I'm back from the buyer, a toy brand that has its range made under contract and sells it under its own label. They want a battery-powered weightlifting toy robot: a humanoid athlete for children from five up, for the mid-price shelf.

**What it must do**
- Stand and lift a dumbbell of 15 g in each hand, at least 35 times a minute.
- Walk forward on a table while it lifts, at 20 mm/s or more. The child chooses whether it walks or stays put.
- Do push-ups, lifting its own weight, when laid on its face.
- Light up, and play music and speech. The brand supplies the sounds.
- Let the child take off the dumbbells by hand and put them back.

**Limits**
- At least 240 mm tall, to be noticed on the shelf. The tray takes 300 high, 180 wide and 180 deep, with the arms in any position.
- No more than 600 g with cells.
- Three AA cells (IEC LR6), 4.5 V.
- Children will hold the arms while they move and turn them by hand. That must not break anything.
- It must bear a child's 20 N on a fist or against the head.
- Indoors, up to 40 °C, about 50 hours of play in short spells.
- EN 71 and EN IEC 62115 apply. The cells may be reached only with a tool, and the fastener must stay with its cover.

**Business**
- 100,000 a year.
- The brand pays for the tooling but holds us to US$6 ex works, without cells. They will compare every bought part with other makers' offers.

We quote as the usual contract toy house: painting, sewing, moulding, printing, pressing, welding and packing under one roof, with a toolroom. Nearby suppliers do die casting, electronics, wire and spring work, turning, heading, rubber, plating and small motors.

---

**1. The push-up sets the power, the child sets the strength**

I plan on 450 g, or 4.4 N. Face down, the toes carry part of it and the fists about 3.7 N. With an upper arm of 42 mm, the shoulders need at most 3.7 × 42 = 155 mN m, or 78 per arm. A child's 20 N on a fist can ask 20 × 42 = 840 mN m. No toy motor should resist that, so the arms must give way.

**2. One motor, and legs that can be let go**

Two motors would make walking and lifting independent, but the second brings its own reduction and driver. At US$6 I choose one motor. It always pumps the arms, and a clutch adds the legs.

**3. Cells behind, motor upright**

Three cells do not divide between two legs, and their leads would flex at the hips. I lay them across a backpack. There 69 g at 30 mm behind the shoulders offsets much of the dumbbells' 30 g at 103 mm in front.

The gearbox sits between the legs' drive bars and is 30 mm wide inside. A flat 130-size motor with its shaft is 36.5 mm long, so it cannot lie across. It stands upright and drives a crown gear.

**4. Forearms that stay level**

With a rigid elbow, the fist would reach 68 mm forward with the arm down, about 77 mid-stroke and only 50 at the top. That is no push-up. A link makes a parallelogram with the upper arm, so the forearm stays level and the fist goes steadily from 68 to 103 mm.

The link's lever falls to 5.5 mm, so 20 N on the fist puts 20 × 61 / 5.5 = 220 N in it. Its cored acetal shank of about 19 mm² bears 12 MPa and its large eye 14, where acetal yields at about 60.

**5. A crank for the arms**

Reversing the motor would need end sensors and a bridge. A crank of 7.7 mm, a rod of 16.9 and a rocker of 12 swing the shoulder shaft through 80° while the motor turns one way.

- The train is 28/8 × 32/8 × 33/9 × 36/9 = 205 to 1.
- The motor gives 0.8 mN m at 8,400 rpm. At 60 per cent efficiency the crank gets 98 mN m at 41 rpm.
- The push-up is hardest on the crank about a third of the way up. There the lever is 35 mm and the shaft needs 3.7 × 35 = 130 mN m, which the linkage reduces to about 80 at the crank, before its own friction.

The last stage is module 0.7. At 0.5 the third gear would pass 0.18 mm from the leg shaft's axis, inside the shaft.

**6. Arms that click instead of breaking**

A sprung nylon dog with 12 pointed teeth drives each arm. I estimate that it clicks at 105 to 150 mN m, above the 78 of a push-up, or 89 at 515 g. The dogs are nylon because under the springs' pressure acetal on the acetal hubs could seize. E-clips keep each spring's 15 N within the shaft, so it does not rub on the torso. Stops 5° outside the stroke click a displaced arm back into step.

**7. Walking without balancing**

A robot that lifts its feet must shift its weight sideways at each step, which takes another linkage. This one shuffles with both feet down.

Two cranks of 2.5 mm, half a turn apart, swing the legs 5° each way. A second bar in each leg keeps the sole flat. Each foot travels 2 × 105 × 2.5 / 29 = 18 mm. I allow 5 mm for the wheels to lock, which leaves 13 mm a foot and 26 mm a turn. At 57 rpm that is 25 mm/s.

The rubber-tyred wheels float 1.3 mm in their slots. On the back stroke they shift onto a fixed tooth and lock.

**8. Choosing the mode**

The belly knob moves a selector by 5 mm. Its wedge lifts the leg dog by 1.6 mm, clear of teeth 0.6 high, and the leg gear then idles on the dog's sleeve. When engaged, this clutch slips at about 60 mN m, so a blocked foot does not stall the motor.

**9. Things a child takes apart**

The dumbbells' 34 mm discs cannot pass the fist's 9 mm hole, so their two ends snap together inside it. A solid pilot takes the bending and a barbed prong holds. The battery door has two hooks and a captive M2.5 screw in a brass insert.

**10. Wiring**

One board carries the voice chip, the switching and separate resettable fuses for the supply and the motor. The battery has a four-way plug and the motor a three-way one, so neither can be swapped with the two-way plugs of lamps and speaker. Leads reach the shoulder lamps through hollow posts and the head through the neck, with slack loops.

**How it is made**

- Shells, door, knob, eye plate, reflector, gearbox, dumbbells and rear leg bars: ABS, injection moulded. The shells have 1.5 mm walls, draft and screw bosses, and are coloured in the mould to save painting.
- Gears, cranks, rocker, bush, links, hubs, shoulder plates, selector, wheels and front leg bars: moulded acetal. It runs in plain greased bores, and ball bearings would not fit the price.
- Dogs: moulded PA6. Lenses and visor: moulded polycarbonate.
- Shafts, axles and link pins: headed low-carbon steel, plated. Hexagons time the leg cranks and the rocker without adjustment.
- Contacts: stamped steel strip, plated. Springs: coiled wire. Tyres: cut from rubber tube. Board: FR4, etched and populated by the electronics supplier.
- Bought: motor, speaker, switch, lamps, connectors, dowel pins, clips, screws, and the door's insert and retaining washer.

Hubs, shoulder plates, dogs, leg bars and leg cranks are the same left and right, which saves moulds.

**Order of assembly**

1. Lay pins, selector, leg clutch, gears and motor in the right gearbox half, greased, and close it.
2. Fit the arm crank, shoulder shaft, rocker, bush, rod, hip pins, knob and board.
3. Build each foot round its wheels and bars, close the leg over the bars and slide it on the hip pins.
4. Add springs, dogs and finished arms, and secure each arm with its clip. Plug in the leads.
5. Close the torso, then the head round the neck.
6. Insert the cells, fit the door and snap in the dumbbells.

For repair, the shells come off by their screws. The dumbbell ends are welded and are replaced whole.

**Check against the brief**

- Size: met. 267 high (240 to 300), 157 wide (180), and 161 deep with the arms level, or 168 with a leg swung back as well (180).
- Mass: to be weighed. The plan is 450 g, but adding up the pieces gives about 515, still under 600.
- Standing: to be tested. With the arms level, dumbbells and cells shift the balance (30 × 103 − 69 × 30) / 515 = 2 mm forward, and the front wheels are 27 mm ahead. The arms' own weight must be added.
- Lifting, 35 a minute: to be tested. 41 at the motor's rated load and 4.5 V.
- Walking, 20 mm/s: to be tested. 25 calculated, with the locking loss assumed.
- Push-ups: to be tested. About 80 of 98 mN m, or 92 at 515 g, before the linkage's friction. Near 98 the motor draws 0.4 A, but its fuse holds 0.35, and less at 40 °C. The mean current must be worked out and the fuse matched to it.
- Lights, sound and choice of mode: to be tested. Lamps, speaker and knob are drawn, but of the board's components only the sockets are in the model. The rest must be added.
- Removable dumbbells: to be tested. They should part at about 10 N.
- Arms held or turned: to be tested. Clicking both at once asks up to an estimated 260 mN m of the crank. Fresh cells give about 250 at stall, after the losses in cells and fuses. So the motor may stall, sooner on tired cells. Then its fuse should trip, and the child must click the arm back. But the fuse trips at 0.7 A and a stall at 250 mN m draws only about 1.2 × 250 / 360 = 0.8, so tired cells may leave the motor heating. The voice chip must therefore end each run after a set time, which is still to be programmed, and the child starts the next with the power switch. A stalled motor must bear that time, which is to be found by test; if it cannot, the board needs a stall cut-off.
- 20 N on fist or head: to be tested. The inner upper-arm shell is the weak piece, close to what ABS bears for good. Its margin at 40 °C must be worked out first, and its wall or ribs thickened if that falls short.
- 40 °C and 50 hours: to be tested. A slot in the front leg bar takes up expansion and moulding scatter. Acetal runs on acetal in the gears, the shoulder plates and the leg bars' crank slots, and its wear there is unproven.
- Three AA cells and tool access: met. Three LR6 lie behind a door that a screwdriver opens.
- Fastener stays with its cover: to be tested. A washer keeps the screw in the door, and its hold is unproven.
- EN 71 and EN IEC 62115: missed at the elbow, the rest to be tested. In the model the elbow has no release and is not sized for a pull of 70 to 90 N. With the arm against its upper stop, 90 N upward on the fist puts 90 × 61 / 5.5 = about 1,000 N in the link. That is 53 MPa in its shank and 62 in its large eye, about where acetal yields, and the link's pin passes the same force to thin ABS bosses. Before release the arm moulds must change so that such a pull either leaves the arm whole or parts it without baring a sharp edge or point, with its strength worked out and tested.
- US$6: not costed. One motor, plain bores and shared pieces serve it. Pieces and labour must be priced before we quote, and each bought part against several makers' offers.
- 100,000 a year: the moulded and stamped pieces suit it.

The five two-way plugs can still be mixed up, which the final test must catch.

design.py (build123d, millimetres) builds the pieces and their assembly, and ends with product, the parts list, where each made piece names the folder of its shop programs. Its other words: bodies: what moves as one, the first standing still; joins: how the copies of a body hold; joints: a tree, each at 0 in the pose drawn; stops: copies that meet at the end of a range; loops: pins that close a linkage; couples: gears, screws, belts and cables; followers: pushed along until they touch; rolls: how it runs on the floor; springs: their two ends; cables: drawn only; order: each copy with the way it comes from, and how far; show: about six seconds of the product at work; along: threaded on before the wire is fixed; limbs: a latch, tab or flap that bends as part of its piece; yearly: how many are made in a year; spec: the ratings, loads, sizes and flows of such a product; drives: what moves each axis; tools: tool points with their payload. Part 1 of 3:

FILE: design.py
"""Athlete toy robot: one motor pumps the arms and, with the mode knob down, shuffles the legs.

The robot faces -y. Every moulding is drawn lying on its parting plane, with u along X, v along Y and its height h along Z.
For the limbs and the mechanism u is the robot's y and v its z; for head and torso u is its x.
"""

import math
from collections import namedtuple
from functools import cache

from build123d import *


# Mouldings
WALL = 1.5
DRAFT = 1.2
CORE_DRAFT = 0.6
SPIGOT = 1.2  # how far a screw boss enters the socket of the other half
SEAT = 3.0  # a screw head's seat above the parting
SCORE_W, SCORE_DEEP = 0.7, 0.45  # panel lines
TOP = 60  # a height that clears every shell
Screw = namedtuple("Screw", "d length head pilot boss")
BIG = Screw(2.6, 8, 4.9, 2.1, 5.4)
SMALL = Screw(2.2, 6.5, 4.2, 1.75, 4.6)

# Axes
SHOULDER_Z, ARM_X = 204, 55.5
UPPER_ARM, FOREARM, ARM_LEAN = 42, 61, 10
POSE_RANGE, STROKE = (-5, 85), 80  # the stroke takes the upper arm from hanging to level
HIP_Y, HIP_Z, ANKLE_Z, LEG_X = -6, 130, 25, 29.5
BAR_GAP = 14  # from the front leg bar to the rear one
LEG_LEVER, LEG_THROW = 29, 2.5
MODE_Z, MODE_TRAVEL = 149, 5
PIN_D, HIP_PIN_D, AXLE_D, SHAFT_D = 3, 4, 2, 3  # dowel pins and drawn wire
CLIP_D, CLIP_T, GROOVE_D, GROOVE_W = 6, 0.6, 2.3, 0.65  # for an E-clip DIN 6799 2.3
RUN, SLIP, TIGHT = 0.2, 0.1, 0.06  # a running fit, a slip fit and a press fit in plastic
KNURLED = 0.04  # a bore is this much under the wire, on which a rolled knurl stands 0.06 high
LAMP_BORE = 3 + SLIP  # for a 3 mm LED

# Head
HEAD_R, HEAD_Y, HEAD_Z = 25, -3, 240.5
NECK_W, NECK_FRONT, NECK_BACK, NECK_Z = 8, 8, 5, 221  # the neck's flange lies on a floor at NECK_Z
VISOR = [(0, -1.2), (19.3, -1.2, 0.8), (19.3, -5.8, 1.5), (16, -9.2, 1.5), (6.5, -10.3, 2), (0, -7.6, 1)]
BROW = [(0, 12.8, 40), (14, 11.2, 20), (24, 5.5), (24, 1.2), (0, 1.2)]
CHEEK = [(14.8, -12), (20.8, -7.5), (20.8, -1.8), (27, -1.8), (27, -12), (14, -26), (11.5, -19.5), (15, -16)]
EAR = [(0, 21.5), (10.2, 21.5), (9.3, 25.7, 0.8), (5.4, 26.5), (4.6, 27.2, 0.5), (0, 27.4)]
EYE_U, EYE_V, EYE_PLATE_H = 9, -5.2, 11
VISOR_R, VISOR_FOOT = (22.1, 23.35, 24.6), 11.8  # its inside, its flange and its face; the height of its ends
EYE_SCREWS, EYE_POSTS = [(-7, 5.5), (7, 5.5)], [(-17.2, -3), (17.2, -3)]
HEAD_SCREWS = [(-11, 15), (11, 15), (-13, -13.6), (13, -13.6)]
SPEAKER_D, SPEAKER_T, SPEAKER_H = 27, 2.4, 15.5  # its face lies at SPEAKER_H in the head's back
SPEAKER_POSTS = [(0, 12.6), (0, -12.6)]

# Torso: rows of height, half width, depth in front and depth behind
CHEST = [(157, 32, 23.5, 21), (166, 33, 24, 22), (178, 34, 26, 22.5), (190, 35.5, 27.5, 22.5), (202, 35.5, 26.5, 21.5), (209, 34.5, 21, 18.5), (213, 32, 13, 13)]
WAIST = [(143, 29.8, 22.9, 22.9), (164, 29.8, 22.9, 22.9)]
BELT = [(133.5, 36.2, 24.5, 23), (142, 35, 24, 22.5), (150, 33, 23.3, 22)]
GROIN = [(100, 5, 10, 8), (106, 9.6, 18, 13.5), (115, 12.2, 23.5, 18.5), (127, 12.9, 27, 22), (139, 13, 28.5, 24), (149, 13, 28.2, 24)]
GROIN_PLATE = [(0, 123.5), (9.4, 131.5), (9.8, 129), (5.8, 106), (0, 101)]
BREAST = [(150, 48, 29.5), (168, 48, 36.5), (185, 48, 40.5), (199, 48, 41.5), (212, 48, 38)]  # the curve of the shield's face
SIDE_X = 38.5
SIDE = [(24, 180), (34, 180), (SIDE_X, 187.5, 2), (SIDE_X, 219.5, 2), (24, 219.5, 1)]
COLLAR = [(22.5, 212), (37.5, 212), (37.5, 220.5), (35.8, 226, 1), (28.8, 226, 1)]
GUARD = [(15.5, 209.5, 1.5), (21.5, 203, 1.5), (30, 208, 1.5), (30, 217, 1.5), (23, 219, 2), (18, 216.5, 2)]
FLAP = [(28, 152.5), (37, 152.5, 0.6), (36.6, 140), (40, 124.5, 0.6), (28, 124.5)]
SHIELD = [(0, 206.3, 30), (12, 205.2, 30), (22, 202, 1), (20, 189, 30), (14.5, 172, 30), (7.5, 159, 1), (0, 159)]
PECTORAL = [(12, 166), (31.5, 177), (37.6, 188), (37.6, 206), (30.5, 211), (12, 207)], [(14, 174), (27.5, 186), (34, 194), (33.5, 202), (26.5, 205), (14, 203)]  # its foot and its face
PECTORAL_PANEL = [(24.4, 195.5), (31, 198.8), (31.6, 193.5), (26, 186.8), (23.4, 185)]
HIP_PLATE = [(0, 149.2), (22, 149.2, 0.5), (20.6, 138.5), (17.2, 138), (15.6, 132.5), (0, 132.5)]
LENS_Z, LENS_D, BEZEL_D, BEZEL_H = 185, 22, 30, 42
LENS_SEAT_H, REFLECTOR_H, REFLECTOR_U = 35, 30.5, 15.6
KNOB_D, KNOB_FACE = 8, 32.5
TORSO_SCREWS = [(-30.8, 218.5), (30.8, 218.5), (-29.4, 143), (29.4, 143), (0, 113)]
PACK = [(0, 213), (26.5, 213, 2), (31.6, 207, 2), (31.6, 158.5, 2), (22, 145, 2), (0, 145)]
PACK_H = 38
BAY_U, BAY_Z, BAY_FLOOR, CELL_PITCH = 28.7, 182, 23, 14.8  # three IEC LR6 (AA) cells lie across the bay
BAY_V = 1.5 * CELL_PITCH + 0.2
CELL_H = BAY_FLOOR + 7.2
DOOR_SCREW, DOOR_TAB_U = (6, 152.5), 12
DOOR_CUP_D, DOOR_CUP_H, KEEPER_T = 7.8, 2, 0.5  # the door's screw lies in a cup, over the washer that keeps it captive
INSERT_D, INSERT_L, INSERT_HOLE = 3.5, 4, 3.2  # a brass insert M2.5 is melted into this hole, down to its shoulder
SWITCH_AT, SWITCH_SIZE, SWITCH_TRAVEL = (-10, 151.5), (12.8, 6.6, 6.4), 2.2  # an SS12D10 slide switch

# Arms
BALL_R, BALL_FACE = 20, 16
LAMP_TILT, LAMP_D = 7, 13
LINK_ARM, LINK_ANGLE, LINK_H, LINK_T = 8.5, -45, 1.9, 4  # the elbow's parallelogram; its link lies LINK_H inside the arm's seam
POST_D, POST_ARC = 7.2, 28  # the link's post, and the degrees that its buttress reaches to each side
PLUG_WAY = (4.4, 3.35)  # a lamp's plug passes through the post
BARREL_R, TONGUE_H, CHEEK_R = 13.2, 7.6, 14.5
HUB_D, HUB_KEY = 8, 5.5
UPPER_SCREWS = [(-4.5, -22), (-7, -45)]
FORE_SCREWS = [(-21.5, 2), (-50.2, 2)]
FORE = [(-49, -6.2, 11.9, 9.3), (-38, -8.5, 12.5, 10.8), (-24, -12.8, 13, 12), (-7, -12.5, 12, 12)]  # rows of u, bottom, top and height
GRIP_V, FIST_H, GRIP_D = 3, 20, 9
DISCS, DISC_T, STUB_D, STUB_H = (34, 29, 24, 19), 4.7, 7.6, 3.4

# Legs: rows of height, front, back, outer height and inner height
HIP_STUB = [(114, -17.5, 17, 4, 14.6), (125, -17.5, 17, 4, 14.8), (131, -15.5, 15.4, 3.4, 14.8), (135.5, -12, 13.8, 2.6, 14.6)]
THIGH = [(83, -18.5, 17.5, 13, 12.5), (92, -22, 18.5, 14.3, 14.5), (106, -23.6, 19.5, 15, 15.4), (122, -21.8, 19, 13.6, 15.2)]
KNEE = [(40, -15, 20, 11.5, 11.5), (58, -13.5, 17, 11, 11), (72, -15.5, 16, 11, 11), (88, -13.5, 16, 11, 11)]
SHIN = [(39, -19.5, 4, 12.5, 12.5), (51, -18.5, 4, 12.5, 12.5), (59, -20, 4, 13, 13), (67, -23, 4, 13.4, 13.4)]
SHIN_SIDE = [(-27, 40), (6, 40), (6, 58), (-10, 59.5), (-27, 68.5)]
BELL = [(3, -34.5, 37, 27.5, 24), (19, -34, 35.5, 26.6, 23.4), (29, -32, 32, 24.2, 21.8), (39, -26, 27.5, 20.2, 18.6), (47, -19.5, 23, 16.2, 15.4), (59, -8, 17.5, 11.8, 11.8)]
SKIRT = [(-42, 25.5), (-13.5, 19.5), (-8, 10, 8), (8, 4.5, 14), (23, 11, 12), (31, 23, 4), (44, 26), (44, 45), (-42, 45)]
CALF = [(-13.5, 19), (-8, 10, 8), (8, 4.5, 14), (23, 11, 12), (31, 23, 4), (44, 26), (44, 57), (-3, 57), (-8.5, 46, 20), (-12, 32, 30)]
KNEE_CAP = [(-8, 64.5), (-18.2, 65.5, 0.8), (-19.6, 69), (-18.9, 69.8), (-19.9, 70.6), (-20, 73), (-19.1, 73.7), (-19.8, 74.5), (-19.2, 77), (-18.2, 77.4), (-18.6, 78.4), (-17.2, 80.6, 0.8), (-8, 82)]
KNEE_DISC, KNEE_R, KNEE_H = (6.5, 69.5), 16, (18, 19.5)  # inner and outer height
LEG_SCREWS = [(-14.5, 101), (-16.5, 28), (17.5, 39)]
BAR_H, BAR_T, BAR_W, BAR_PEGS = 4.4, 3, 6.4, (58, 110)  # the bars lie BAR_H inside the leg's seam
PEG_HOLE, PEG_FLOAT = 2.84, 0.4  # the upper peg locates the front bar; the lower one may lie this far up or down in its slot
BAR_WAIST = 8.6  # the front bar narrows where it swings toward the torso's screw boss
REAR_BAR_W, BAR_GUIDES = 8, (44, 69, 92, 118)  # ribs of both leg halves keep the rear bar from buckling

# Feet
SOLE_Z, FOOT_H = 1.2, (22.5, 25.5)  # inner and outer height
FOOT_SCREWS = [(-42.2, 7), (31.5, 7)]
WHEELS_Y, TYRE_D, TYRE_W, RIM_D = (-27, 18), 16, 8, 11.6
RATCHET_D, RATCHET_TEETH, WHEEL_H, FLOAT = 14, 12, 7.2, 1.3
AXLE_L, TYRE_BORE = 20, 11  # the tyre is stretched 5 per cent on its rim


def polar(length, angle, origin=(0, 0)):
    return (origin[0] + length * math.cos(math.radians(angle)), origin[1] + length * math.sin(math.radians(angle)))


def lean(angle):
    return math.tan(math.radians(angle))


# Gear train
MODULE, OUT_MODULE, SHIFT = 0.5, 0.7, 0.35
FAST_TEETH, PINION_TEETH = 8, 9  # the pinions of motor and crown gear, and those of the second and third gears
CROWN_TEETH, SECOND_TEETH, THIRD_TEETH, ARM_TEETH, LEG_TEETH = 28, 32, 33, 36, 26
LEG_CRANK = (HIP_Y, HIP_Z + LEG_LEVER)
TO_THIRD, TO_ARM, TO_SECOND, TO_CROWN = 95, 96, 8, 35  # the direction from each gear's axis to the next
THIRD = polar(OUT_MODULE * (PINION_TEETH + LEG_TEETH) / 2, TO_THIRD, LEG_CRANK)
ARM_CRANK = polar(OUT_MODULE * (PINION_TEETH + ARM_TEETH) / 2, TO_ARM, THIRD)
SECOND = polar(MODULE * (PINION_TEETH + THIRD_TEETH) / 2, TO_SECOND, THIRD)
CROWN = polar(MODULE * (FAST_TEETH + SECOND_TEETH) / 2, TO_CROWN, SECOND)
SHOULDER = (0, SHOULDER_Z)
HIP_PINS = [(HIP_Y, HIP_Z), (HIP_Y + BAR_GAP, HIP_Z)]
MOTOR_Z, MOTOR_SIZE = CROWN[1] - 15, (20, 15, 25)  # the front face of a 130-size motor, and its can
CASE_H, CASE_LOW_H, CASE_WALL = 16.5, 12.5, 1.5
CASE_TOP = 210.2
CASE = [(-17.8, 140, 2), (21, 140, 1), (21, 186, 3), (16.8, 195.5, 3), (5.5, CASE_TOP, 4), (-14, CASE_TOP, 4), (-24, 195, 8), (-24, 180, 8), (-17.8, 171, 3)]
CASE_LOW = [(-11.5, 124, 3), (13.5, 124, 3), (13.5, 133.6), (20.8, 134.4, 1), (20.8, 176), (-20.6, 176), (-20.6, 135, 1), (-11.5, 135)]
CASE_SCREWS = [(1, 129.2), (-5, 142.6), (12, 191.6), (-11, 205)]
LEG_JOURNAL_D, SHOULDER_JOURNAL_D, ARM_JOURNAL_D = 10, 7, 6.4
CRANK_H, CRANK_T, CRANK_PIN_D, LINK_PIN_D, LINK_COLLAR_D, LINK_HEAD_D = 16.8, 3.8, 4.4, 2.5, 3.2, 4.8
CROWN_X, SECOND_X, THIRD_X = (-4.15, -2.8, 3.1, 6.6), (-1.2, 3.5, 6.2), (-5.4, -0.7, 2)  # the faces of the compound gears
OUT_FACE, GEAR_PIN_L = 3, 24
ROCKER, ROD_T, ROD_W = 12, 2.5, 2  # the rod's slim shank passes the rocker's jaws
ARM_THROW = ROCKER * math.sin(math.radians(STROKE / 2))
SHAFT_GAP, CHORD = math.dist(ARM_CRANK, SHOULDER), ROCKER * math.cos(math.radians(STROKE / 2))
ROD = math.sqrt(SHAFT_GAP**2 - CHORD**2)
ROD_ANGLE = math.degrees(math.atan2(SHOULDER_Z - ARM_CRANK[1], -ARM_CRANK[0]) - math.asin(CHORD / SHAFT_GAP))
ROCKER_ANGLE = ROD_ANGLE - 90 + STROKE / 2

# Clutches and selector
Clutch = namedtuple("Clutch", "teeth high flank wire coils free")  # greased face teeth, their flanks in degrees from the axis at the rim, and the spring
ARM_CLUTCH = Clutch(12, 1.2, 51, 0.8, 3, 13.5)  # 15 N: it holds its share of a push-up and clicks at about 130 mN m; its pointed teeth draw the arm into step
LEG_CLUTCH = Clutch(12, 0.6, 44, 0.6, 4, 13.4)  # 4.5 N: it clicks at 60 mN m, a quarter of what stalls the motor
DOG_R, DOG_FLANGE_R, SPRING_D, SPRING_POCKET = 6.5, 9.5, 8, 2.5
TEETH_R = (4.7, 6.1)  # the inner and outer ends of the face teeth
JAWS, JAW_R, ARM_JAW, LEG_JAW = 6, 4.4, 4.8, 3.9  # the jaws that turn a dog: their number, inner radius and lengths
DOG_BOSS, DOG_SEAT, DOG_BACK = 1.25, 1.5, 2.6  # depths behind the roots of a dog's teeth
LEG_GEAR_X, HUB_FACE_X = -4.9, 29.7  # the faces that carry clutch teeth
LEG_CLIP_X, HUB_CLIP_X = 7.3, 31.3  # the faces that bear on E-clips, so that each spring's thrust stays within its shaft
ARM_DOG_X, LEG_DOG_X = HUB_FACE_X - ARM_CLUTCH.high - 0.04, LEG_GEAR_X - LEG_CLUTCH.high - 0.04
SLEEVE_D, SLEEVE_X = 5, (-11.3, 5.5)  # the leg dog's long guide, on which the leg gear runs
CRANK_FACE = CRANK_H + CRANK_T
ARM_SEAT_H, LEG_SEAT_H = CRANK_FACE - SPRING_POCKET, 13.85  # where the springs stand
ARM_SPRING_L, LEG_SPRING_L = ARM_DOG_X - DOG_SEAT - ARM_SEAT_H, LEG_SEAT_H + LEG_DOG_X - DOG_SEAT
WEDGE_LIFT, WEDGE_LEAD, WEDGE_SLOPE = 1.6, 0.5, 0.48
SHAFT_END = CRANK_FACE - 1.2  # the floor of a crank's bore
SHOULDER_SHAFT, LEG_SHAFT, ARM_SHAFT = 73, 2 * SHAFT_END, 26
SHOULDER_HEX, HEX_END = 3.5, 18  # the middle of the shoulder shaft clocks rocker and bush, and its ends stop them
ARM_SHAFT_X = SHAFT_END - ARM_SHAFT / 2
PLATE_X, PLATE_D, PLATE_T, PLATE_PLAY = 34.7, 25.4, 1.6, 0.3
DETENT_U, DETENT_Z = 9.1, (138.5, 150)  # the selector's spring finger, from its nose to its root
SELECTOR_Y, SELECTOR_T, SELECTOR_W, SELECTOR_Z = -16.5, 2.2, 10.8, (137, 167)

# Board
BOARD_AT, BOARD_SIZE, BOARD_T, BOARD_X = (1, 180.5), (35, 25), 1.6, -18.2
BOARD_HOLES, BOARD_HOLE_D = [(-14, 0), (14, 0)], 2.4
SOCKETS = {"right": (-10.5, 9), "left": (-3.5, 9), "speaker": (3.5, 9), "eyes": (10.5, 9), "battery": (-11.1, -9), "motor": (-3.9, -9), "chest": (10.5, -9)}
SOCKET_PITCH, SOCKET_OFFSET, PLUG_TOP = 1.25, 0.45, 5.7  # Molex PicoBlade
WAYS = dict.fromkeys(SOCKETS, 2) | {"motor": 3, "battery": 4}  # the two leads take the outer ways, so that no narrower plug reaches both poles

# Battery contacts
STRIP_T, CONTACT_U, CONTACT_W, CONTACT_H, TAG_W, TAG_L = 0.25, 27.9, 13.2, 14.6, 1.8, 5
TAG_V = CONTACT_W / 2 - 2.3
BARB = [(0, 2), (0.17, 3.6), (0.17, 3.9), (0, 3.9)]  # on both edges; it presses into the slot
DIMPLE_D, DIMPLE_H = 2.8, 0.8  # it meets a cell's plus pip, or centres the spring at a minus end
CELL_L = 50.3
CELL_SPRING_D, CELL_WIRE, CELL_COILS, CELL_SPRING_FREE = 5.5, 0.5, 4, 9  # 4 to 5.5 N on LR6 cells of 49.2 to 50.5, within their minus flat of 7, and unharmed when pressed solid
CELL_SPRING_L = 2 * CONTACT_U - DIMPLE_H - CELL_L


# Features that the mouldings share
def both(half):
    """A whole outline from its right half, which starts and ends on u = 0."""
    whole = half + [(-p[0], *p[1:]) for p in half[-2:0:-1]]
    return [p for k, p in enumerate(whole) if p[0] or not p[1] == whole[k - 1][1]]


def flipped(points):
    return [(-p[0], *p[1:]) for p in points]


def box(u0, u1, v0, v1, r=0):
    return [(u0, v0, r), (u1, v0, r), (u1, v1, r), (u0, v1, r)]


def hexagon(across, turn=0):
    return [polar(across / math.sqrt(3), turn + 60 * k) for k in range(6)]


def stroke(points, width):
    """The outline of a line of that width through the points."""
    ways = [(Vector(*b) - Vector(*a)).normalized() for a, b in zip(points, points[1:])]
    pairs = zip([ways[0], *ways], [*ways, ways[-1]])
    aside = [Vector(-a.Y - b.Y, a.X + b.X) * (width / 2 / (1 + a.dot(b))) for a, b in pairs]
    return [(p[0] + s * n.X, p[1] + s * n.Y) for s in (1, -1) for p, n in list(zip(points, aside))[::s]]


def outline(points, h=0, by=0):
    """A closed wire at height h through corners (u, v) or (u, v, radius), with its sides moved inward by `by`."""
    corners = [Vector(p[0], p[1], h) for p in points]
    turn = math.copysign(1, sum(a.cross(b).Z for a, b in zip(corners, corners[1:] + corners[:1])))
    ends, edges = [], []
    for k, corner in enumerate(corners):
        a, b = (corner - corners[k - 1]).normalized(), (corners[(k + 1) % len(corners)] - corner).normalized()
        corner += Vector(-a.Y - b.Y, a.X + b.X) * (turn * by / (1 + a.dot(b)))
        if len(points[k]) < 3 or not points[k][2]:
            ends.append([corner])
            continue
        r, half = max(points[k][2] - by * math.copysign(1, turn * a.cross(b).Z), 0.15), math.acos(a.dot(b)) / 2
        reach = r * math.tan(half)
        ends.append([corner - a * reach, corner + (b - a).normalized() * (r / math.cos(half) - r), corner + b * reach])
    for this, following in zip(ends, ends[1:] + ends[:1]):
        if len(this) == 3:
            edges.append(Edge.make_three_point_arc(*this))
        edges.append(Edge.make_line(this[-1], following[0]))
    return Wire(edges)


def pad(points, low, high, draft=DRAFT, at=0, by=0, bevel=0, edge=0):
    """A drafted block with that outline at height `at`; its top edge may be bevelled or rounded."""
    levels = [(low, 0), (high - bevel, 0), (high, bevel)] if bevel else [(low, 0), (high, 0)]
    block = Solid.make_loft([outline(points, h, by + extra + (h - at) * lean(draft)) for h, extra in levels], ruled=True)
    return block.fillet(edge, block.edges().group_by(Axis.Z)[-1]) if edge else block


def facet(foot, low, top, plane, by=0):
    """An armour plate: from the outline `foot` to the outline `top`, which lies on a plane given by three corners' heights."""
    cap = Plane(Face(Wire.make_polygon([Vector(*top[k], h) for k, h in plane])))
    lift = lambda p: cap.origin.Z - (cap.z_dir.X * (p.X - cap.origin.X) + cap.z_dir.Y * (p.Y - cap.origin.Y)) / cap.z_dir.Z
    rim = [edge @ 0 for edge in outline(top, 0, 0.7 * by).edges()]
    ring = Wire.make_polygon([Vector(p.X, p.Y, lift(p) - 1.1 * by) for p in rim])
    return Solid.make_loft([outline(foot, -0.5 * bool(by), by - 0.02 * low), outline(foot, low - 0.4 * by, by), ring], ruled=True)


def peg(at, d, start, end, draft=CORE_DRAFT):
    """A round pin or boss, d across at height `start`, that narrows toward `end`; a negative draft widens it."""
    other = d - 2 * abs(end - start) * lean(draft)
    base = Plane((*at, start), x_dir=(0.6, 0.8, 0), z_dir=(0, 0, end - start))
    return Solid.make_cone(d / 2, other / 2, abs(end - start), base) if draft else Solid.make_cylinder(d / 2, abs(end - start), base)


def turned(profile, at=Plane.XY):
    """A solid of revolution about the Z of `at`, from corners (radius, height) or (radius, height, edge radius)."""
    return at * Solid.revolve(Face(Plane.XZ * outline(profile)), 360, Axis.Z)


def lying(angle, origin=(0, 0)):
    """A frame whose Z lies in the parting plane, pointing at that angle."""
    return Plane((*origin, 0), x_dir=(0, 0, -1), z_dir=(*polar(1, angle), 0))


def above(shape, h=0):
    return shape.split(Plane.XY.offset(h))


def dome(r, low=0):
    """A ball's upper part; its centre lies a little under the parting, for draft."""
    return above(Solid.make_sphere(r, Plane((0, 0, -0.45), x_dir=(0, 1, 0), z_dir=(0, 0, 1))).rotate(Axis((0, 0, -0.45), (1, 0, 0)), -90), low)


def hull(rows, full=0.75, by=0, tilts=(2, 2), ends=None, lengthwise=False):
    """A smooth half body through rows (v, u0, u1, height); `lengthwise` swaps u and v. full: 0.55 is an ellipse, 0.9 nearly square.

    `by` gives the room inside a wall of that thickness, or a skin outside it if negative; `ends` move its two ends inward.
    The end faces lean inward by `tilts`."""
    wires, last = [], len(rows) - 1
    front, back = full if isinstance(full, tuple) else (full, full)
    ends = ends or (max(by, 0), max(by, 0))
    for k, (v, *sizes) in enumerate(rows):
        before, after = rows[max(k - 1, 0)], rows[min(k + 1, last)]
        steep = [math.hypot(1, (b - a) / (after[0] - before[0])) for a, b in zip(before[1:], after[1:])]
        u0, u1, high = (s + way * by * f for s, way, f in zip(sizes, (1, -1, -1), steep))
        v += ends[0] * (k == 0) - ends[1] * (k == last)
        shear = lean(tilts[0]) * (1 - k / last) - lean(tilts[1]) * k / last
        spot = (lambda u, h, v: Vector(v + shear * h, u, h)) if lengthwise else (lambda u, h, v: Vector(u, v + shear * h, h))
        half, rise, slope = (u1 - u0) / 2, high + 0.8, lean(DRAFT) * max(steep)
        points = [spot(u0, -0.8, v), spot(u0 + half, high, v), spot(u1, -0.8, v)]
        ways = [spot(slope * rise, rise, 0) * 3 * front, spot(half, 0, 0) * 1.5 * (front + back), spot(slope * rise, -rise, 0) * 3 * back]
        wires.append(Wire([Edge.make_spline(points, ways, parameters=[0, 1, 2], scale=False), Edge.make_line(points[2], points[0])]))
    return above(Solid.make_loft(wires), -0.5 * (by > 0))


def raised(skin, outlines, at, draft=8):
    """Plates that follow a skin which lies a little outside the shell."""
    return [skin & pad(points, at - 7, at + 7, draft, at) for points in outlines]


def scores(under, lines, low, width=SCORE_W):
    """Panel lines, cut down to a skin that lies a little inside the shell."""
    return [pad(stroke(line, width), low, TOP, -0.6, low) - under for line in lines]


def screw_bosses(places, screw, webs=()):
    """Bosses with pilot holes, and their ends, which stand beyond the parting."""
    r, bore = screw.boss / 2, screw.pilot / 2 + 0.03
    cone = lambda high: (high + SPIGOT) * lean(CORE_DRAFT)
    tube = lambda at, high: turned([(bore, -SPIGOT), (r - 0.3, -SPIGOT), (r, 0.3 - SPIGOT), (r + cone(high - 0.3), high), (bore - cone(high), high)],
                                   Plane((*at, 0), x_dir=(0.6, 0.8, 0), z_dir=(0, 0, 1)))
    return [tube(at, 40) for at in places] + list(webs), [tube(at, 0) for at in places]


def screw_wells(places, screw, webs=()):
    """Bosses with a socket for the other half's, and the wells that the screws go down."""
    sockets = [peg(at, screw.boss + 0.3, -1, SPIGOT, 1) for at in places]
    bosses = [body.cut(*sockets) for body in [peg(at, screw.head + 2.8, -1, 42, -CORE_DRAFT) for at in places] + list(webs)]
    wells = [peg(at, screw.head + 0.4, SEAT, TOP, -CORE_DRAFT) + peg(at, screw.d + 0.3, 0.5, SEAT + 1, 0) for at in places]
    return bosses, wells


def web(at, angle, length, width=3.6):
    """A rib that ties a screw boss to the wall beside it."""
    return pad(stroke([polar(1.9, angle, at), polar(length, angle, at)], width), -1, 42, -CORE_DRAFT)


def kidney(centre, width, start, end, h):
    """A band with round ends at height h, on the circle of the elbow link's pins, between two angles."""
    spot = lambda angle, turn: Vector(*polar(width / 2, angle + turn, polar(LINK_ARM, angle, centre)), h)
    corners = [spot(start, 0), spot((start + end) / 2, 0), spot(end, 0), spot(end, 90), spot(end, 180), spot((start + end) / 2, 180), spot(start, 180), spot(start, 270), spot(start, 0)]
    return Wire([Edge.make_three_point_arc(*corners[k : k + 3]) for k in (0, 2, 4, 6)])


def arc_slot(centre, width, low, high, more=0):
    """The way of one of the elbow link's pins through the arm's range, and `more` degrees at each end."""
    start, end = (LINK_ANGLE + ARM_LEAN + limit + way * more for limit, way in zip(POSE_RANGE, (-1, 1)))
    return Solid.extrude(Face(kidney(centre, width, start, end, low)), (0, 0, high - low))


Half = namedtuple("Half", "skin room spigots")


def shell(half, mirrored=False):
    """A shell: its outer form, less the room inside, and what stands beyond the parting."""
    with BuildPart() as piece:
        add(half.skin)
        add(half.room, mode=Mode.SUBTRACT)
        if half.spigots:
            add(half.spigots)
        if mirrored:
            mirror(about=Plane.XY, mode=Mode.REPLACE)
    return piece.part


# Head
def neck_notch(depth):
    return pad(box(-NECK_W - 0.15, NECK_W + 0.15, -30, NECK_Z - HEAD_Z + 1), -0.5, depth + 0.1, CORE_DRAFT, depth)


@cache
def head_half(front):
    foot = 17 if front else 13
    crest = lambda by: dome(HEAD_R + 1.7 - by, -0.5 * bool(by)) & pad(both([(0, 30), (6.5, 30), (6.5, 21), (5.6, foot), (0, foot)]), -1, 27, 4, by=by)
    lips = [pad(box(s * 7.4, s * 13, NECK_Z - HEAD_Z + 2, NECK_Z - HEAD_Z + 3.3), -1, 25, -CORE_DRAFT) for s in (1, -1)]  # they rest on the neck's flange
    bosses, ends = (screw_bosses if front else screw_wells)(HEAD_SCREWS, BIG, lips)
    with BuildPart() as skin:
        add(dome(HEAD_R))
        add(crest(0))
        if front:
            brow = above(turned([(0, 0.8), (26, 0.8), (26, 4, 4), (23.8, 13.5), (0, 13.5)], lying(90) * Pos(0.5, 0, 0)))
            add(brow & pad(both(BROW), -1, 29, 5, 22))
            add(above(turned([(0, -1.2), (26.1, -0.7), (26.6, -0.1, 0.4), (26.6, 1.3, 0.4), (25, 2.2), (0, 2.6)], lying(90) * Pos(0.5, 0, 0))) & pad(box(-24.2, 24.2, -3, 5), -1, 30))  # rim
            add([dome(HEAD_R + 0.7) & pad(cheek, -1, 22, 2, 12) for cheek in (CHEEK, flipped(CHEEK))])
        add([above(turned(EAR, lying(angle))) for angle in (0, 180)])
        if front:
            add([pad(box(s * 23.6, s * 25.3, v - 0.5, v + 0.5), 5.5, math.sqrt(10**2 - v**2), 3, 9) for s in (1, -1) for v in (-3.9, -1.3, 1.3, 3.9)])  # ribs on the ears
        lines = [[(s * 12.5, 13), (s * 10.5, 19), (s * 8.6, 23)] for s in (1, -1)] + [[(-3.8, -15.6), (-2, -17.2), (2, -17.2), (3.8, -15.6)]]
        if front:
            add(scores(dome(HEAD_R - SCORE_DEEP), lines, 2), mode=Mode.SUBTRACT)
            add(pad(both(VISOR), 6, 30, -0.6, 20), mode=Mode.SUBTRACT)
        else:
            grille = [(0, 0)] + [polar(4.5, 60 * k) for k in range(6)] + [polar(8.5, 30 + 60 * k) for k in range(6)]  # for the speaker
            add([peg(at, 1.8, 20, 27, 0) for at in grille] + ends, mode=Mode.SUBTRACT)
            arcs = [[(s * u, -v), (s * u, v)] for s in (1, -1) for u, v in ((17.5, 16), (20.5, 12.5))]  # round the ears
            add(scores(dome(HEAD_R - SCORE_DEEP), arcs, 2), mode=Mode.SUBTRACT)
    with BuildPart() as room:
        add([dome(HEAD_R - WALL, -0.5), crest(WALL)])
        add([above(turned([(0, 20), (8.7, 20), (8, 24.3), (0, 25.2)], lying(angle)), -0.5) for angle in (0, 180)])  # inside the ears
        add(pad(box(-20, 20, -30, NECK_Z - HEAD_Z), -1, 25, -CORE_DRAFT), mode=Mode.SUBTRACT)  # floor under the neck's flange
        add(bosses, mode=Mode.SUBTRACT)
        add(neck_notch(NECK_FRONT + HEAD_Y if front else NECK_BACK - HEAD_Y))
        if front:
            add([peg(at, SMALL.boss, EYE_PLATE_H + 1.5, 30, -CORE_DRAFT) - peg(at, SMALL.pilot + 0.06, EYE_PLATE_H + 1.5, 30) for at in EYE_SCREWS], mode=Mode.SUBTRACT)
            posts = lambda high: [peg(at, 2.8, SPEAKER_T - SPEAKER_H, high, -CORE_DRAFT) for at in SPEAKER_POSTS]  # they press the speaker onto its seat
            add(posts(25), mode=Mode.SUBTRACT)
            ends = ends + posts(0)
        else:
            seat = peg((0, 0), SPEAKER_D + 2.8, SPEAKER_H - 1.8, 25, -1) - peg((0, 0), SPEAKER_D + 0.3, 13, SPEAKER_H, 0) - peg((0, 0), SPEAKER_D - 2.5, 13, 26, 1)
            posts = lambda high: [peg(at, 2.8, 0.1 - EYE_PLATE_H, high, -CORE_DRAFT) for at in EYE_POSTS]  # they back the eye plate and so the visor
            add([seat, *posts(20)], mode=Mode.SUBTRACT)
            ends = posts(0)
    return Half(skin.part, room.part, ends)


# Torso
def breast(by):
    return hull([(v, -w, w, h) for v, w, h in BREAST], 0.62, by, (2, 8))


def pectoral(s, by):
    foot, top = (points if s > 0 else flipped(points) for points in PECTORAL)
    return facet(foot, 17, top, [(0, 34), (2, 27.5), (5, 37.5)], by)


def torso_masses(front, by):
    """The bodies that make up the torso, or the rooms inside them."""
    low, depth = -0.5 * bool(by), 2 if front else 3
    rows = lambda table: [(r[0], -r[1], r[1], r[depth]) for r in table]
    pair = lambda points, high, **more: [pad(p, low, high - by, by=by, **more) for p in (points, flipped(points))]
    bevel = lambda size: size - 0.6 * by
    masses = [hull(rows(CHEST), 0.76, by), hull(rows(BELT), 0.84, by, ends=(-2 * by, by)), hull(rows(GROIN), 0.8, by), hull(rows(WAIST), 0.86, by),
              *pair(SIDE, 18 if front else 20, bevel=bevel(2)), *pair(COLLAR, 9.5 if front else 15, draft=3, bevel=bevel(1.5)), *pair(FLAP, 10.5, bevel=bevel(1.4)),
              *pair(GUARD, 24.5 if front else 7, at=20, bevel=bevel(2.4))]
    if front:
        masses.append(breast(by) & pad(both(SHIELD), 14, 43, 20, 39, 1.1 * by))
        masses.append(pad(both(HIP_PLATE), low, 27 - by, at=25, by=by, bevel=bevel(1.3)))
        masses.append(pad(both([(0, 161), (8, 161), (8, 144.5), (4.8, 141), (0, 141)]), low, KNOB_FACE - by, at=31, by=by, bevel=bevel(1.3)))
        masses += [pectoral(s, by) for s in (1, -1)]
    else:
        masses.append(pad(both(PACK), low, PACK_H - by, 1, by=by, bevel=bevel(1.3)))
        masses.append(pad(both([(0, 150), (19, 150), (19, 137), (15, 132.5), (0, 132.5)]), low, 25.5 - by, by=by, bevel=bevel(1.5)))  # seat plate
    return masses


def bay_outline(by=0):
    return box(-BAY_U - by, BAY_U + by, BAY_Z - BAY_V - by, BAY_Z + BAY_V + by)


@cache
def torso_half(front):
    bosses, ends = screw_bosses(TORSO_SCREWS, BIG) if front else screw_wells(TORSO_SCREWS, BIG)
    neck = NECK_FRONT if front else NECK_BACK
    lens, sides = (0, LENS_Z), (1, -1)
    with BuildPart() as skin:
        add(torso_masses(front, 0))
        add(above(turned([(0, 208), (20.5, 208), (18.5, 211.8, 1), (14, 212.6), (13, 213.9, 0.6), (0, 215)], lying(90))))  # collar ring
        add([pad(box(-NECK_W, NECK_W, 210, NECK_Z + 1), 0, neck, CORE_DRAFT, neck), pad(box(-NECK_W - 2.4, NECK_W + 2.4, NECK_Z + 0.1, NECK_Z + 1.9), 0, neck - 1.2, 0.6)])
        if front:
            tail = both([(0, 186), (14.6, 186), (13, 175), (6.3, 160), (0, 160)])
            slashes = [stroke([(s * 12.2, 193.3), (s * 17.6, 197.8)], 2.2) for s in sides]
            add(raised(breast(-0.9), [tail], 35) + [breast(-0.7) & pad(p, 37, 43, 8, 40) for p in slashes + [both([(0, 204.6), (6.2, 204.4), (4, 199), (0, 199)])]])
            add(turned([(0, 35), (BEZEL_D / 2 + 0.8, 35), (BEZEL_D / 2, BEZEL_H - 0.6), (BEZEL_D / 2 - 1, BEZEL_H), (0, BEZEL_H)], Plane((*lens, 0))))
            add([pad(both([(0, v + 1.2), (w, v + 1.2), (w - 1.2, v - 1.2), (0, v - 1.2)]), 26, 30, 6, 29.5) for v, w in ((138, 7), (134.3, 5), (130.6, 3))])  # level ribs, each shorter than the one above
            face = lambda table, full, by: hull([(r[0], -r[1], r[1], r[2]) for r in table], full, by)
            groin = lambda by: face(GROIN, 0.8, by)
            add([face(BELT, 0.84, -0.6) & pad(box(s * 17.5, s * 33, 134.8, 136.6), 12.5, 26, 1, 19) for s in sides])  # the belt's hem
            add(groin(-0.9) & pad(both(GROIN_PLATE), 5, 31, 2, 22))
            add([groin(-1.5) & pad(box(-2.2, 2.2, v - 2.1, v + 2.1, 1.6), 14, 31, 2, 25) for v in (119.6, 114.8, 110)])
            cuts = [peg(lens, LENS_D + 0.1, 30, TOP, -CORE_DRAFT), peg(lens, LENS_D + 0.2, BEZEL_H - 1.2, BEZEL_H + 0.4, -50)]
            cuts += [pad(stroke([polar(10, a, lens), polar(16.5, a, lens)], SCORE_W), BEZEL_H - 0.5, 44, -3, BEZEL_H) for a in (0, 50, 130, 180, 230, 255, 285, 310)]
            cuts.append(pad(box(-KNOB_D / 2 - 0.3, KNOB_D / 2 + 0.3, MODE_Z - KNOB_D / 2 - 0.3, MODE_Z + MODE_TRAVEL + KNOB_D / 2 + 0.3, 4.2), 29.5, 35, -2, 30.7))
            cuts += scores(face(CHEST, 0.76, SCORE_DEEP),
                           [[(s * 20.5, 170), (s * 20.5, 163), (s * 22, 161.3), (s * 24.5, 161.3), (s * 26, 163), (s * 26, 172.5)] for s in sides], 15)
            cuts += scores(face(WAIST, 0.86, SCORE_DEEP), [[(s * u, 150.4), (s * u, 156.8)] for s in sides for u in (17.7, 25.6)], 12)
            seams = [line for s in sides for line in ([(s * 11.6, 147.4), (s * 9.8, 134.2)], [(s * 18.6, 140.6), (s * 14.6, 140.6), (s * 13.2, 134.2)])]  # on the hip plate
            cuts += [pad(stroke(line, SCORE_W), 27 - SCORE_DEEP, 28, -3, 27) for line in seams]
            cuts += [pad(points, 24, 38, -3, 31) - pectoral(s, SCORE_DEEP) for s, points in ((1, PECTORAL_PANEL), (-1, flipped(PECTORAL_PANEL)))]
            cuts.append(pad(both([(0, 165.5), (3.8, 165.5), (5.2, 161.4), (0, 161.4)]), 30, 40, -3, 35) - breast(-0.2))  # notch in the shield's tail
            cuts += [pad(stroke([(s * 3, 210.8), (s * 6, 213.6)], 1.4), 15.5, 22, -1, 15.5) for s in sides]  # slots in the throat
            add(cuts, mode=Mode.SUBTRACT)
        else:
            add([peg(at, 8.4, 21.5, 4, -3) for at in TORSO_SCREWS[:2]])
            add([pad(bay_outline(), BAY_FLOOR, TOP, -CORE_DRAFT, BAY_FLOOR), *ends], mode=Mode.SUBTRACT)
            add(bay_ribs())
            panels = [box(-9, 9, 212.3, 216), *[box(s * 30.7, s * 34, 168, 202) for s in sides]]  # sunk into the pack's top and sides
            add([pad(points, 23.5, PACK_H + 1, -1, 23.5) for points in panels], mode=Mode.SUBTRACT)
            u, v = SWITCH_AT
            slots = [pad(box(s * (CONTACT_U - 1), s * (CONTACT_U + STRIP_T + 0.03), z - 1.15, z + 1.15), 20, BAY_FLOOR + 0.5, 0) for s in sides for z in [BAY_Z - s * (CELL_PITCH + TAG_V)]]
            floor = PACK_H - DOOR_CUP_H
            rim = floor - KEEPER_T - 0.1
            steps = [peg(DOOR_SCREW, d, h, PACK_H + 1, -draft) for d, h, draft in ((DOOR_CUP_D + 0.4, floor, 3), (5.6, rim, 3), (INSERT_HOLE, rim - INSERT_L, 0), (2.7, rim - INSERT_L - 1.2, 0))]
            add([pad(box(u - 3.3, u + 3.3, v - 2.1, v + 2.1), PACK_H - 3, TOP, 0), *steps, *slots], mode=Mode.SUBTRACT)
    with BuildPart() as room:
        add(torso_masses(front, WALL))
        add(pad(box(-9, 9, 205, 212.2), -0.5, 9.5))
        add([pad(both([(0, 120), (37.4, 120), (37.4, 127), (35.2, 137), (0, 137)]), -0.5, 8.6), pad(box(-34.2, 34.2, 120.5, 137.5), -0.5, 11),
             pad(box(-23, 23, 123.2, 138), -0.5, 18.6 if front else 17)])  # where the legs come out
        add([pad(box(s * 22, s * 28.5, 204, 211), -0.5, 21.4) for s in sides] if front else pad(box(-13.2, 13.2, 133.2, 138), -0.5, 21.2))
        flange = PLATE_D / 2 + 0.1
        notches = [box(s * (PLATE_X - 0.05), s * (PLATE_X + PLATE_T + 0.05), SHOULDER_Z - flange, SHOULDER_Z + flange) for s in sides]
        grooves = [cut for notch in notches for cut in (pad(notch, -0.5, flange, 0), pad(notch, 9.7, 10.7, 30, 10.7))]  # for the shoulder plates, with a lead-in
        fittings = bosses + [pad(box(s * (PLATE_X - 1.8), s * SIDE_X, v - 0.7, v + 0.7), 9.8, 40, -CORE_DRAFT, 9.8) for s in sides for v in (SHOULDER_Z - 8.5, SHOULDER_Z + 8.5)]
        if front:
            fittings.append(peg(lens, LENS_D + 6.4, LENS_SEAT_H, 50, -1))
            fittings += [peg((s * REFLECTOR_U, LENS_Z), SMALL.boss, REFLECTOR_H + 1.5, 50, -CORE_DRAFT) for s in sides]
            fittings += [pad(box(-10, 10, 162.2, 163.5), 20.7, 45, -CORE_DRAFT, 20.7), pad(box(-10, 10, 133.5, 134.8), 14, 45, -CORE_DRAFT, 14)]  # the gearbox's cradle
            fittings += [pad(box(s * 10, s * 11.3, CASE_TOP, 214), -1, 13, -CORE_DRAFT, 13) for s in sides]  # the torso rests on the gearbox here
        else:
            fittings.append(pad(bay_outline(WALL), BAY_FLOOR - WALL, 45, -CORE_DRAFT, BAY_FLOOR))
            fittings += [peg(DOOR_SCREW, 2 * INSERT_D, floor - INSERT_L - 3.1, 45, -CORE_DRAFT), peg(DOOR_SCREW, DOOR_CUP_D + 3.4, floor - WALL, 45, -CORE_DRAFT)]
            (u, v), (long, wide) = SWITCH_AT, SWITCH_SIZE[:2]
            pocket = box(u - long / 2, u + long / 2, v - wide / 2, v + wide / 2)
            fittings.append(pad(pocket, PACK_H - WALL - 3, 45, 0, by=-1.2) - pad(pocket, 20, 46, 0, by=TIGHT / 2))
            fittings += [pad(box(s * (CASE_H + 0.1), s * (CASE_H + 1.3), 159, 166), 16, 30, -CORE_DRAFT, 16) for s in sides]  # the gearbox's cradle
        add(fittings, mode=Mode.SUBTRACT)
        add(grooves + [above(peg((0, 0), PLATE_D + 0.1, PLATE_X, SIDE_X + 0.1, 0).moved(lying(angle, SHOULDER).location), -0.5) for angle in (0, 180)])
        add(pad(box(-NECK_W + 1.6, NECK_W - 1.6, 208, NECK_Z + 4), -0.5, neck - 2.4, CORE_DRAFT))
        if front:
            add([peg((s * REFLECTOR_U, LENS_Z), SMALL.pilot + 0.08, 30, REFLECTOR_H + SMALL.length + 0.6) for s in sides])
            add(chest_key(LENS_SEAT_H, 0.15).moved(Pos(*lens)))
        else:
            add([pad(box(s * DOOR_TAB_U - 3.2, s * DOOR_TAB_U + 3.2, BAY_Z + BAY_V - 0.6, BAY_Z + BAY_V + 3.5), 15, PACK_H - WALL, CORE_DRAFT, 15) for s in sides])
    return Half(skin.part, room.part, ends if front else [])


def bay_ribs():
    """Ribs between the cells, ribs behind the contacts, and lips that hold their edges."""
    rib = lambda points, high: pad(points, BAY_FLOOR - 0.5, high, 0.5, BAY_FLOOR)
    ribs = [rib(box(-BAY_U + 6, BAY_U - 6, v - 0.65, v + 0.65), BAY_FLOOR + 3) for v in (BAY_Z - CELL_PITCH / 2, BAY_Z + CELL_PITCH / 2)]
    for s in (1, -1):
        u0, u1, wall, v = s * (CONTACT_U - 1.3), s * (CONTACT_U - 0.05), s * (BAY_U + 0.6), BAY_Z - s * CELL_PITCH / 2
        corner = [(u0, BAY_V - 2), (u1, BAY_V - 2), (u1, BAY_V - 0.9), (wall, BAY_V - 0.9), (wall, BAY_V + 0.6), (u0, BAY_V + 0.6)]
        ribs += [rib([(u, BAY_Z + t * z) for u, z in corner], BAY_FLOOR + 9) for t in (1, -1)]
        backs = [BAY_Z + k * CELL_PITCH + t * 3.7 for k in (-1, 0, 1) for t in (1, -1)]
        ribs += [rib(box(s * (CONTACT_U + STRIP_T + 0.05), wall, z - 0.65, z + 0.65), BAY_FLOOR + CONTACT_H - 0.5) for z in backs]
        ribs.append(rib([(u0, v - 1.8), (u1, v - 1.8), (u1, v - 0.7), (wall, v - 0.7), (wall, v + 0.7), (u1, v + 0.7), (u1, v + 1.8), (u0, v + 1.8)], BAY_FLOOR + 9))
    return ribs


# Arms
LAMP = lying(180 - LAMP_TILT)
ELBOW = (0, -UPPER_ARM)

def flat_ball(by):
    """The shoulder's inner half, which is flat toward the torso."""
    r, face, low = BALL_R - by, BALL_FACE - by, -0.5 * bool(by)
    with BuildPart() as ball:
        with BuildSketch(Plane.XZ):
            with BuildLine():
                side = TangentArc((r, low), (r - 4.4 + 0.3 * by, face), tangent=(-lean(DRAFT), 1))
                Polyline(side @ 1, (0, face), (0, low), side @ 0)
            make_face()
        revolve(axis=Axis.Z)
    return ball.part.rotate(Axis.Z, -80)


def upper_masses(outer, by):
    low = -0.5 * bool(by)
    high = 13.5 if outer else 11.5
    arm = hull([(-27, -11.6, 13.4, high - 1), (-20, -12.8, 14, high), (-8, -13.5, 14.5, high + 0.5)], 0.86, by)
    tongue = pad([(-12.4, -14), (-BARREL_R, -UPPER_ARM - BARREL_R, BARREL_R - 0.3), (BARREL_R, -UPPER_ARM - BARREL_R, BARREL_R - 0.3), (12.8, -14)],
                 low, TONGUE_H - 0.85 * by, by=0.72 * by, bevel=0.9 - 0.3 * by)
    tab = pad(box(-6.5, 6.5, -5.5, 6.5, 2), 14, 22.4 - by, 6, 21, by, 0.9 - 0.4 * by)
    return [dome(BALL_R - by, low), tab, arm, tongue] if outer else [flat_ball(by), arm, tongue]


def lamp_rim(play=0):
    r = LAMP_D / 2 + play
    return [(r + 1.3, 16.5 - play), (r + 1.3, 17.5 + play), (r, 17.6 + play)]


def lens_key(play=0):
    return pad(box(-1 - play, 1 + play, LAMP_D / 2 + 0.5, LAMP_D / 2 + 2.6 + play), 16.5 - play, 17.5 + play, 0)


@cache
def upper_arm_half(outer):
    bosses, ends = screw_bosses(UPPER_SCREWS, SMALL) if outer else screw_wells(UPPER_SCREWS, SMALL)
    with BuildPart() as skin:
        add(upper_masses(outer, 0))
        add(above(turned([(0, 14), (10.8, 14), (10, 18.6), (8.4, 20.4), (0, 20.9)], LAMP)))  # ring round the lamp
        if outer:
            band = [polar(19.5, 100), (-8.6, 12.6), (-11.2, 4), (-11.6, -5), (-9.2, -9.5), (-6.6, -8.8), (-8.6, -4.4), (-8.2, 3.4), (-5.9, 11.2), polar(19.5, 88)]
            add(dome(BALL_R + 0.7) & pad(band, 0, 21, 3, 14))
            add(pad(box(-7.5, 7.5, -5.9, -3.7), 14, 23, 3, 22))
            add(pad([(-9, -8), (9.5, -8), (8.5, -26, 1), (-8, -26, 1)], 8, 15.2, 6, 14, bevel=0.6))  # side plate and its two ribs
            add([pad(box(u - 1.7, u + 1.7, -24, -9, 0.8), 13, 16.6, 8, 16) for u in (-2.8, 3.2)])
            add([pad(box(u - 2.4, u + 2.4, v - 0.35, v + 0.35), 16.1, 18, -8, 16.1) for u in (-2.8, 3.2) for v in (-15.5, -17.5, -19.5, -21.5)], mode=Mode.SUBTRACT)
        else:
            add([pad(hexagon(HUB_KEY + SLIP), BALL_FACE - 6, 20, -CORE_DRAFT, BALL_FACE - 6), peg((0, 0), SMALL.d + 0.3, 7, 12, 0), *ends], mode=Mode.SUBTRACT)
            add(arc_slot((0, 0), POST_D + 0.9, 12, 20, POST_ARC - 1.9), mode=Mode.SUBTRACT)  # its ends are the arm's stops
        add([peg(ELBOW, PIN_D + RUN, 0.5, 9, 0), arc_slot(ELBOW, PIN_D + 1, 4, 9)], mode=Mode.SUBTRACT)
    with BuildPart() as room:
        add(upper_masses(outer, WALL))
        fittings = [*bosses, peg(ELBOW, 6, 1.6, 10, -CORE_DRAFT), pad(stroke([polar(r, 180 - LAMP_TILT) for r in (15.2, 23)], 23), -1, 20, -CORE_DRAFT)]
        if outer:
            guides = lambda high: [pad(box(3, 10.4, v - 0.6, v + 0.6), RUN - LINK_H, high, -CORE_DRAFT, -LINK_H) for v in (-14.5, -30)]  # they keep the link on its post
            fittings, ends = fittings + guides(22), ends + guides(0)
        else:
            fittings.append(peg((0, 0), 8.6, BALL_FACE - 7.6, 20, -1))
            ribs = ((120, 1.2, 7.3), (180, 1.2, 7.3), (243, 1.5, 10.5))  # angle, width and depth; the last leads the hub's torque down the arm
            fittings += [pad(stroke([polar(3.8, a), polar(20, a)], wide), BALL_FACE - deep, 20, -CORE_DRAFT, 9) for a, wide, deep in ribs]
        add(fittings, mode=Mode.SUBTRACT)
        add(above(turned([(0, 14), (5, 14), (5, 16.2), *lamp_rim(0.1), (LAMP_D / 2 + 0.1, 23), (0, 23)], LAMP), -0.5))
        add(above(lens_key(0.08).moved(LAMP.location), -0.5))
    return Half(skin.part, room.part, ends if outer else [])


GRIP, LINK_PIN = (-FOREARM, GRIP_V), polar(LINK_ARM, LINK_ANGLE)


def fist(outer, by=0):
    u, v, half = *GRIP, FIST_H / 2
    knuckles = [(u + 11, v - half), (u + 11, v + half), (u - 10.2, v + half, 1.5), (u - 11.8, v + 4, 20), (u - 11.8, v - 4, 20), (u - 10.2, v - half, 1.5)]
    return pad(knuckles, -0.5 * (by == WALL), (10.5 if outer else 10) - by, 0.8, by=by, bevel=2.2 - 0.6 * by)


def fore_masses(outer, by):
    low, (u, v) = -0.5 * bool(by), GRIP
    cheek = turned([(0, low), (CHEEK_R - by, low), (CHEEK_R - by - 0.3, 13 - by, 2.4 - by), (0, 13 - by)]).rotate(Axis.Z, -30)
    masses = [cheek, hull(FORE, 0.8, by, lengthwise=True), fist(outer, by),
              pad(box(u + 7, u + 16.5, v - 10.5, v + 10.5, 2), low, 11.6 - by, by=by, bevel=1.6 - 0.6 * by),  # cuff
              pad(box(u + 2, u + 22, v - 8, v + 8), low, 8.6 - by, by=by)]
    if outer:
        foot, top = [(7, -9), (7, 9), (-15, 12), (-42, 7.5), (-42, -3.5), (-15, -11.5)], [(-5, -3.5), (-5, 4.5), (-13, 5.2), (-21, 4), (-21, -3), (-13, -4.2)]
        masses.append(facet(foot, 10, top, [(0, 19.5), (1, 19.5), (3, 21)], by))
    return masses


@cache
def forearm_half(outer):
    bosses, ends = screw_bosses(FORE_SCREWS, SMALL) if outer else screw_wells(FORE_SCREWS, SMALL)
    (u, v), grip = GRIP, lying(90, (GRIP[0], 0)).location
    with BuildPart() as skin:
        add(fore_masses(outer, 0))
        add(pad([(-41, 8), (-39, 13.6, 1), (-23, 14.6, 2), (-19, 8)], 0, 6, 4, bevel=1))  # plate on top of the forearm
        fingers = [pad(box(u - 14, u - (3.5 if outer else 1.5), v + k - 0.5, v + k + 0.5), -1, 12, -0.8) - fist(outer, 0.5) for k in (-5, 0, 5)]
        add(fingers, mode=Mode.SUBTRACT)
        if outer:
            add(pad(box(u - 3, u + 7.5, v - 8.6, v + 8.6, 1.5), 7, 12.8, 8, 11, bevel=0.9))  # back of the hand
            add([peg((u + 2.5, v + k), 1.8, 12.1, 14, -15) for k in (-4.8, 4.8)], mode=Mode.SUBTRACT)
            add(pad(box(u - 7.4, u - 6.6, v - 7.5, v + 7.5), 10.1, 12, -3, 10.1), mode=Mode.SUBTRACT)  # knuckles
            add(turned([(9.2, 13 - SCORE_DEEP), (9.9, 13 - SCORE_DEEP), (10, 13.5), (9.1, 13.5)]) - fore_masses(outer, 0)[-1], mode=Mode.SUBTRACT)  # ring on the elbow
        else:
            add(turned([(0, 12), (9, 12), (8.2, 15.3, 0.7), (0, 15.5)]))  # elbow cap
            add(pad([(u - 4, v + 8.8, 1), (u + 6, v + 8.8), (u + 6, v - 1), (u + 0.5, v - 1, 1), (u - 0.5, v + 3.5), (u - 4, v + 3.5, 1)], 7, 11.4, 6, 10))  # thumb
            lines = [[(-44, 7.5), (-33, 7.5), (-28, 10), (-17, 10)], [(-44, 0.5), (-32, 0.5), (-27, 5.5)], [(-44, -3), (-31, -3), (-27, -6), (-17, -6)]]
            add(raised(hull(FORE, 0.8, -0.6, lengthwise=True), [stroke(line, 1.6) for line in lines], 9, 3))
            add(ends, mode=Mode.SUBTRACT)
    with BuildPart() as room:
        add(fore_masses(outer, WALL))
        pins = [peg(at, 5.8, TONGUE_H, 25, -CORE_DRAFT) - peg(at, PIN_D + 0.05, 5, 11.1, 0) for at in ((0, 0), LINK_PIN)]
        cradles = [pad(box(u - 13, u + 6, v + k - 0.65, v + k + 0.65), -1, 12, -CORE_DRAFT) for k in (-2.5, 2.5)]  # they bear the dumbbell's stems beside their joint
        add(bosses + pins + cradles, mode=Mode.SUBTRACT)
        gap = BARREL_R + 0.5
        add([pad([(-gap, 20), (-gap, -5), (-7, -17), (20, -17), (20, 20)], -0.5, TONGUE_H + 0.3, 1, TONGUE_H), above(peg((0, 0), GRIP_D, -12, 18, 0).moved(grip), -0.5)])
    return Half(skin.part, room.part, ends if outer else [])


# Legs
def leg_rows(table, outer):
    return [(*r[:3], r[3 if outer else 4]) for r in table]


def leg_masses(outer, by):
    low, disc = -0.5 * bool(by), KNEE_H[outer]
    bell = lambda by: hull(leg_rows(BELL, outer), (0.66, 0.78), by)
    masses = [hull(leg_rows(HIP_STUB, outer), 0.8, by, ends=(by, -by)), hull(leg_rows(THIGH, outer), (0.7, 0.85), by), hull(leg_rows(KNEE, outer), 0.8, by),
              hull(leg_rows(SHIN, outer), 0.64, by) & pad(SHIN_SIDE, -1, 20, 2, by=by),
              turned([(0, low), (KNEE_R - by, low), (KNEE_R - by - 0.3, 11.8 - 0.4 * by, 2), (9.5 - 0.5 * by, disc - by, 1.5), (0, disc - by)], Plane((*KNEE_DISC, 0)).rotated((0, 0, 170)))]
    if by:
        masses += [bell(by) & pad(box(-40, 44, 0, 45 - by), -1, 30, 2), bell(0.1) & pad(CALF, -1, 30, 1.5, 20, by=by)]
    else:
        masses += [bell(0) & pad(SKIRT, -1, 30, 1.5, 20, by=0.05), bell(-1.5) & pad(CALF, -1, 30, 1.5, 20)]
    masses.append(pad(box(2, 11, 47.5, 55, 0.8), 9, 18.4 - 1.6 * by, 4, 17, by))  # vent under the knee
    if outer:
        masses.append(facet([(0, 19), (16, 19), (11.5, 47), (4.5, 47)], 17, [(4.5, 26.5), (11.5, 26.5), (10.5, 32), (5.5, 32)], [(0, 31.5), (1, 31.5), (2, 32)], by))  # ankle fin
    return masses
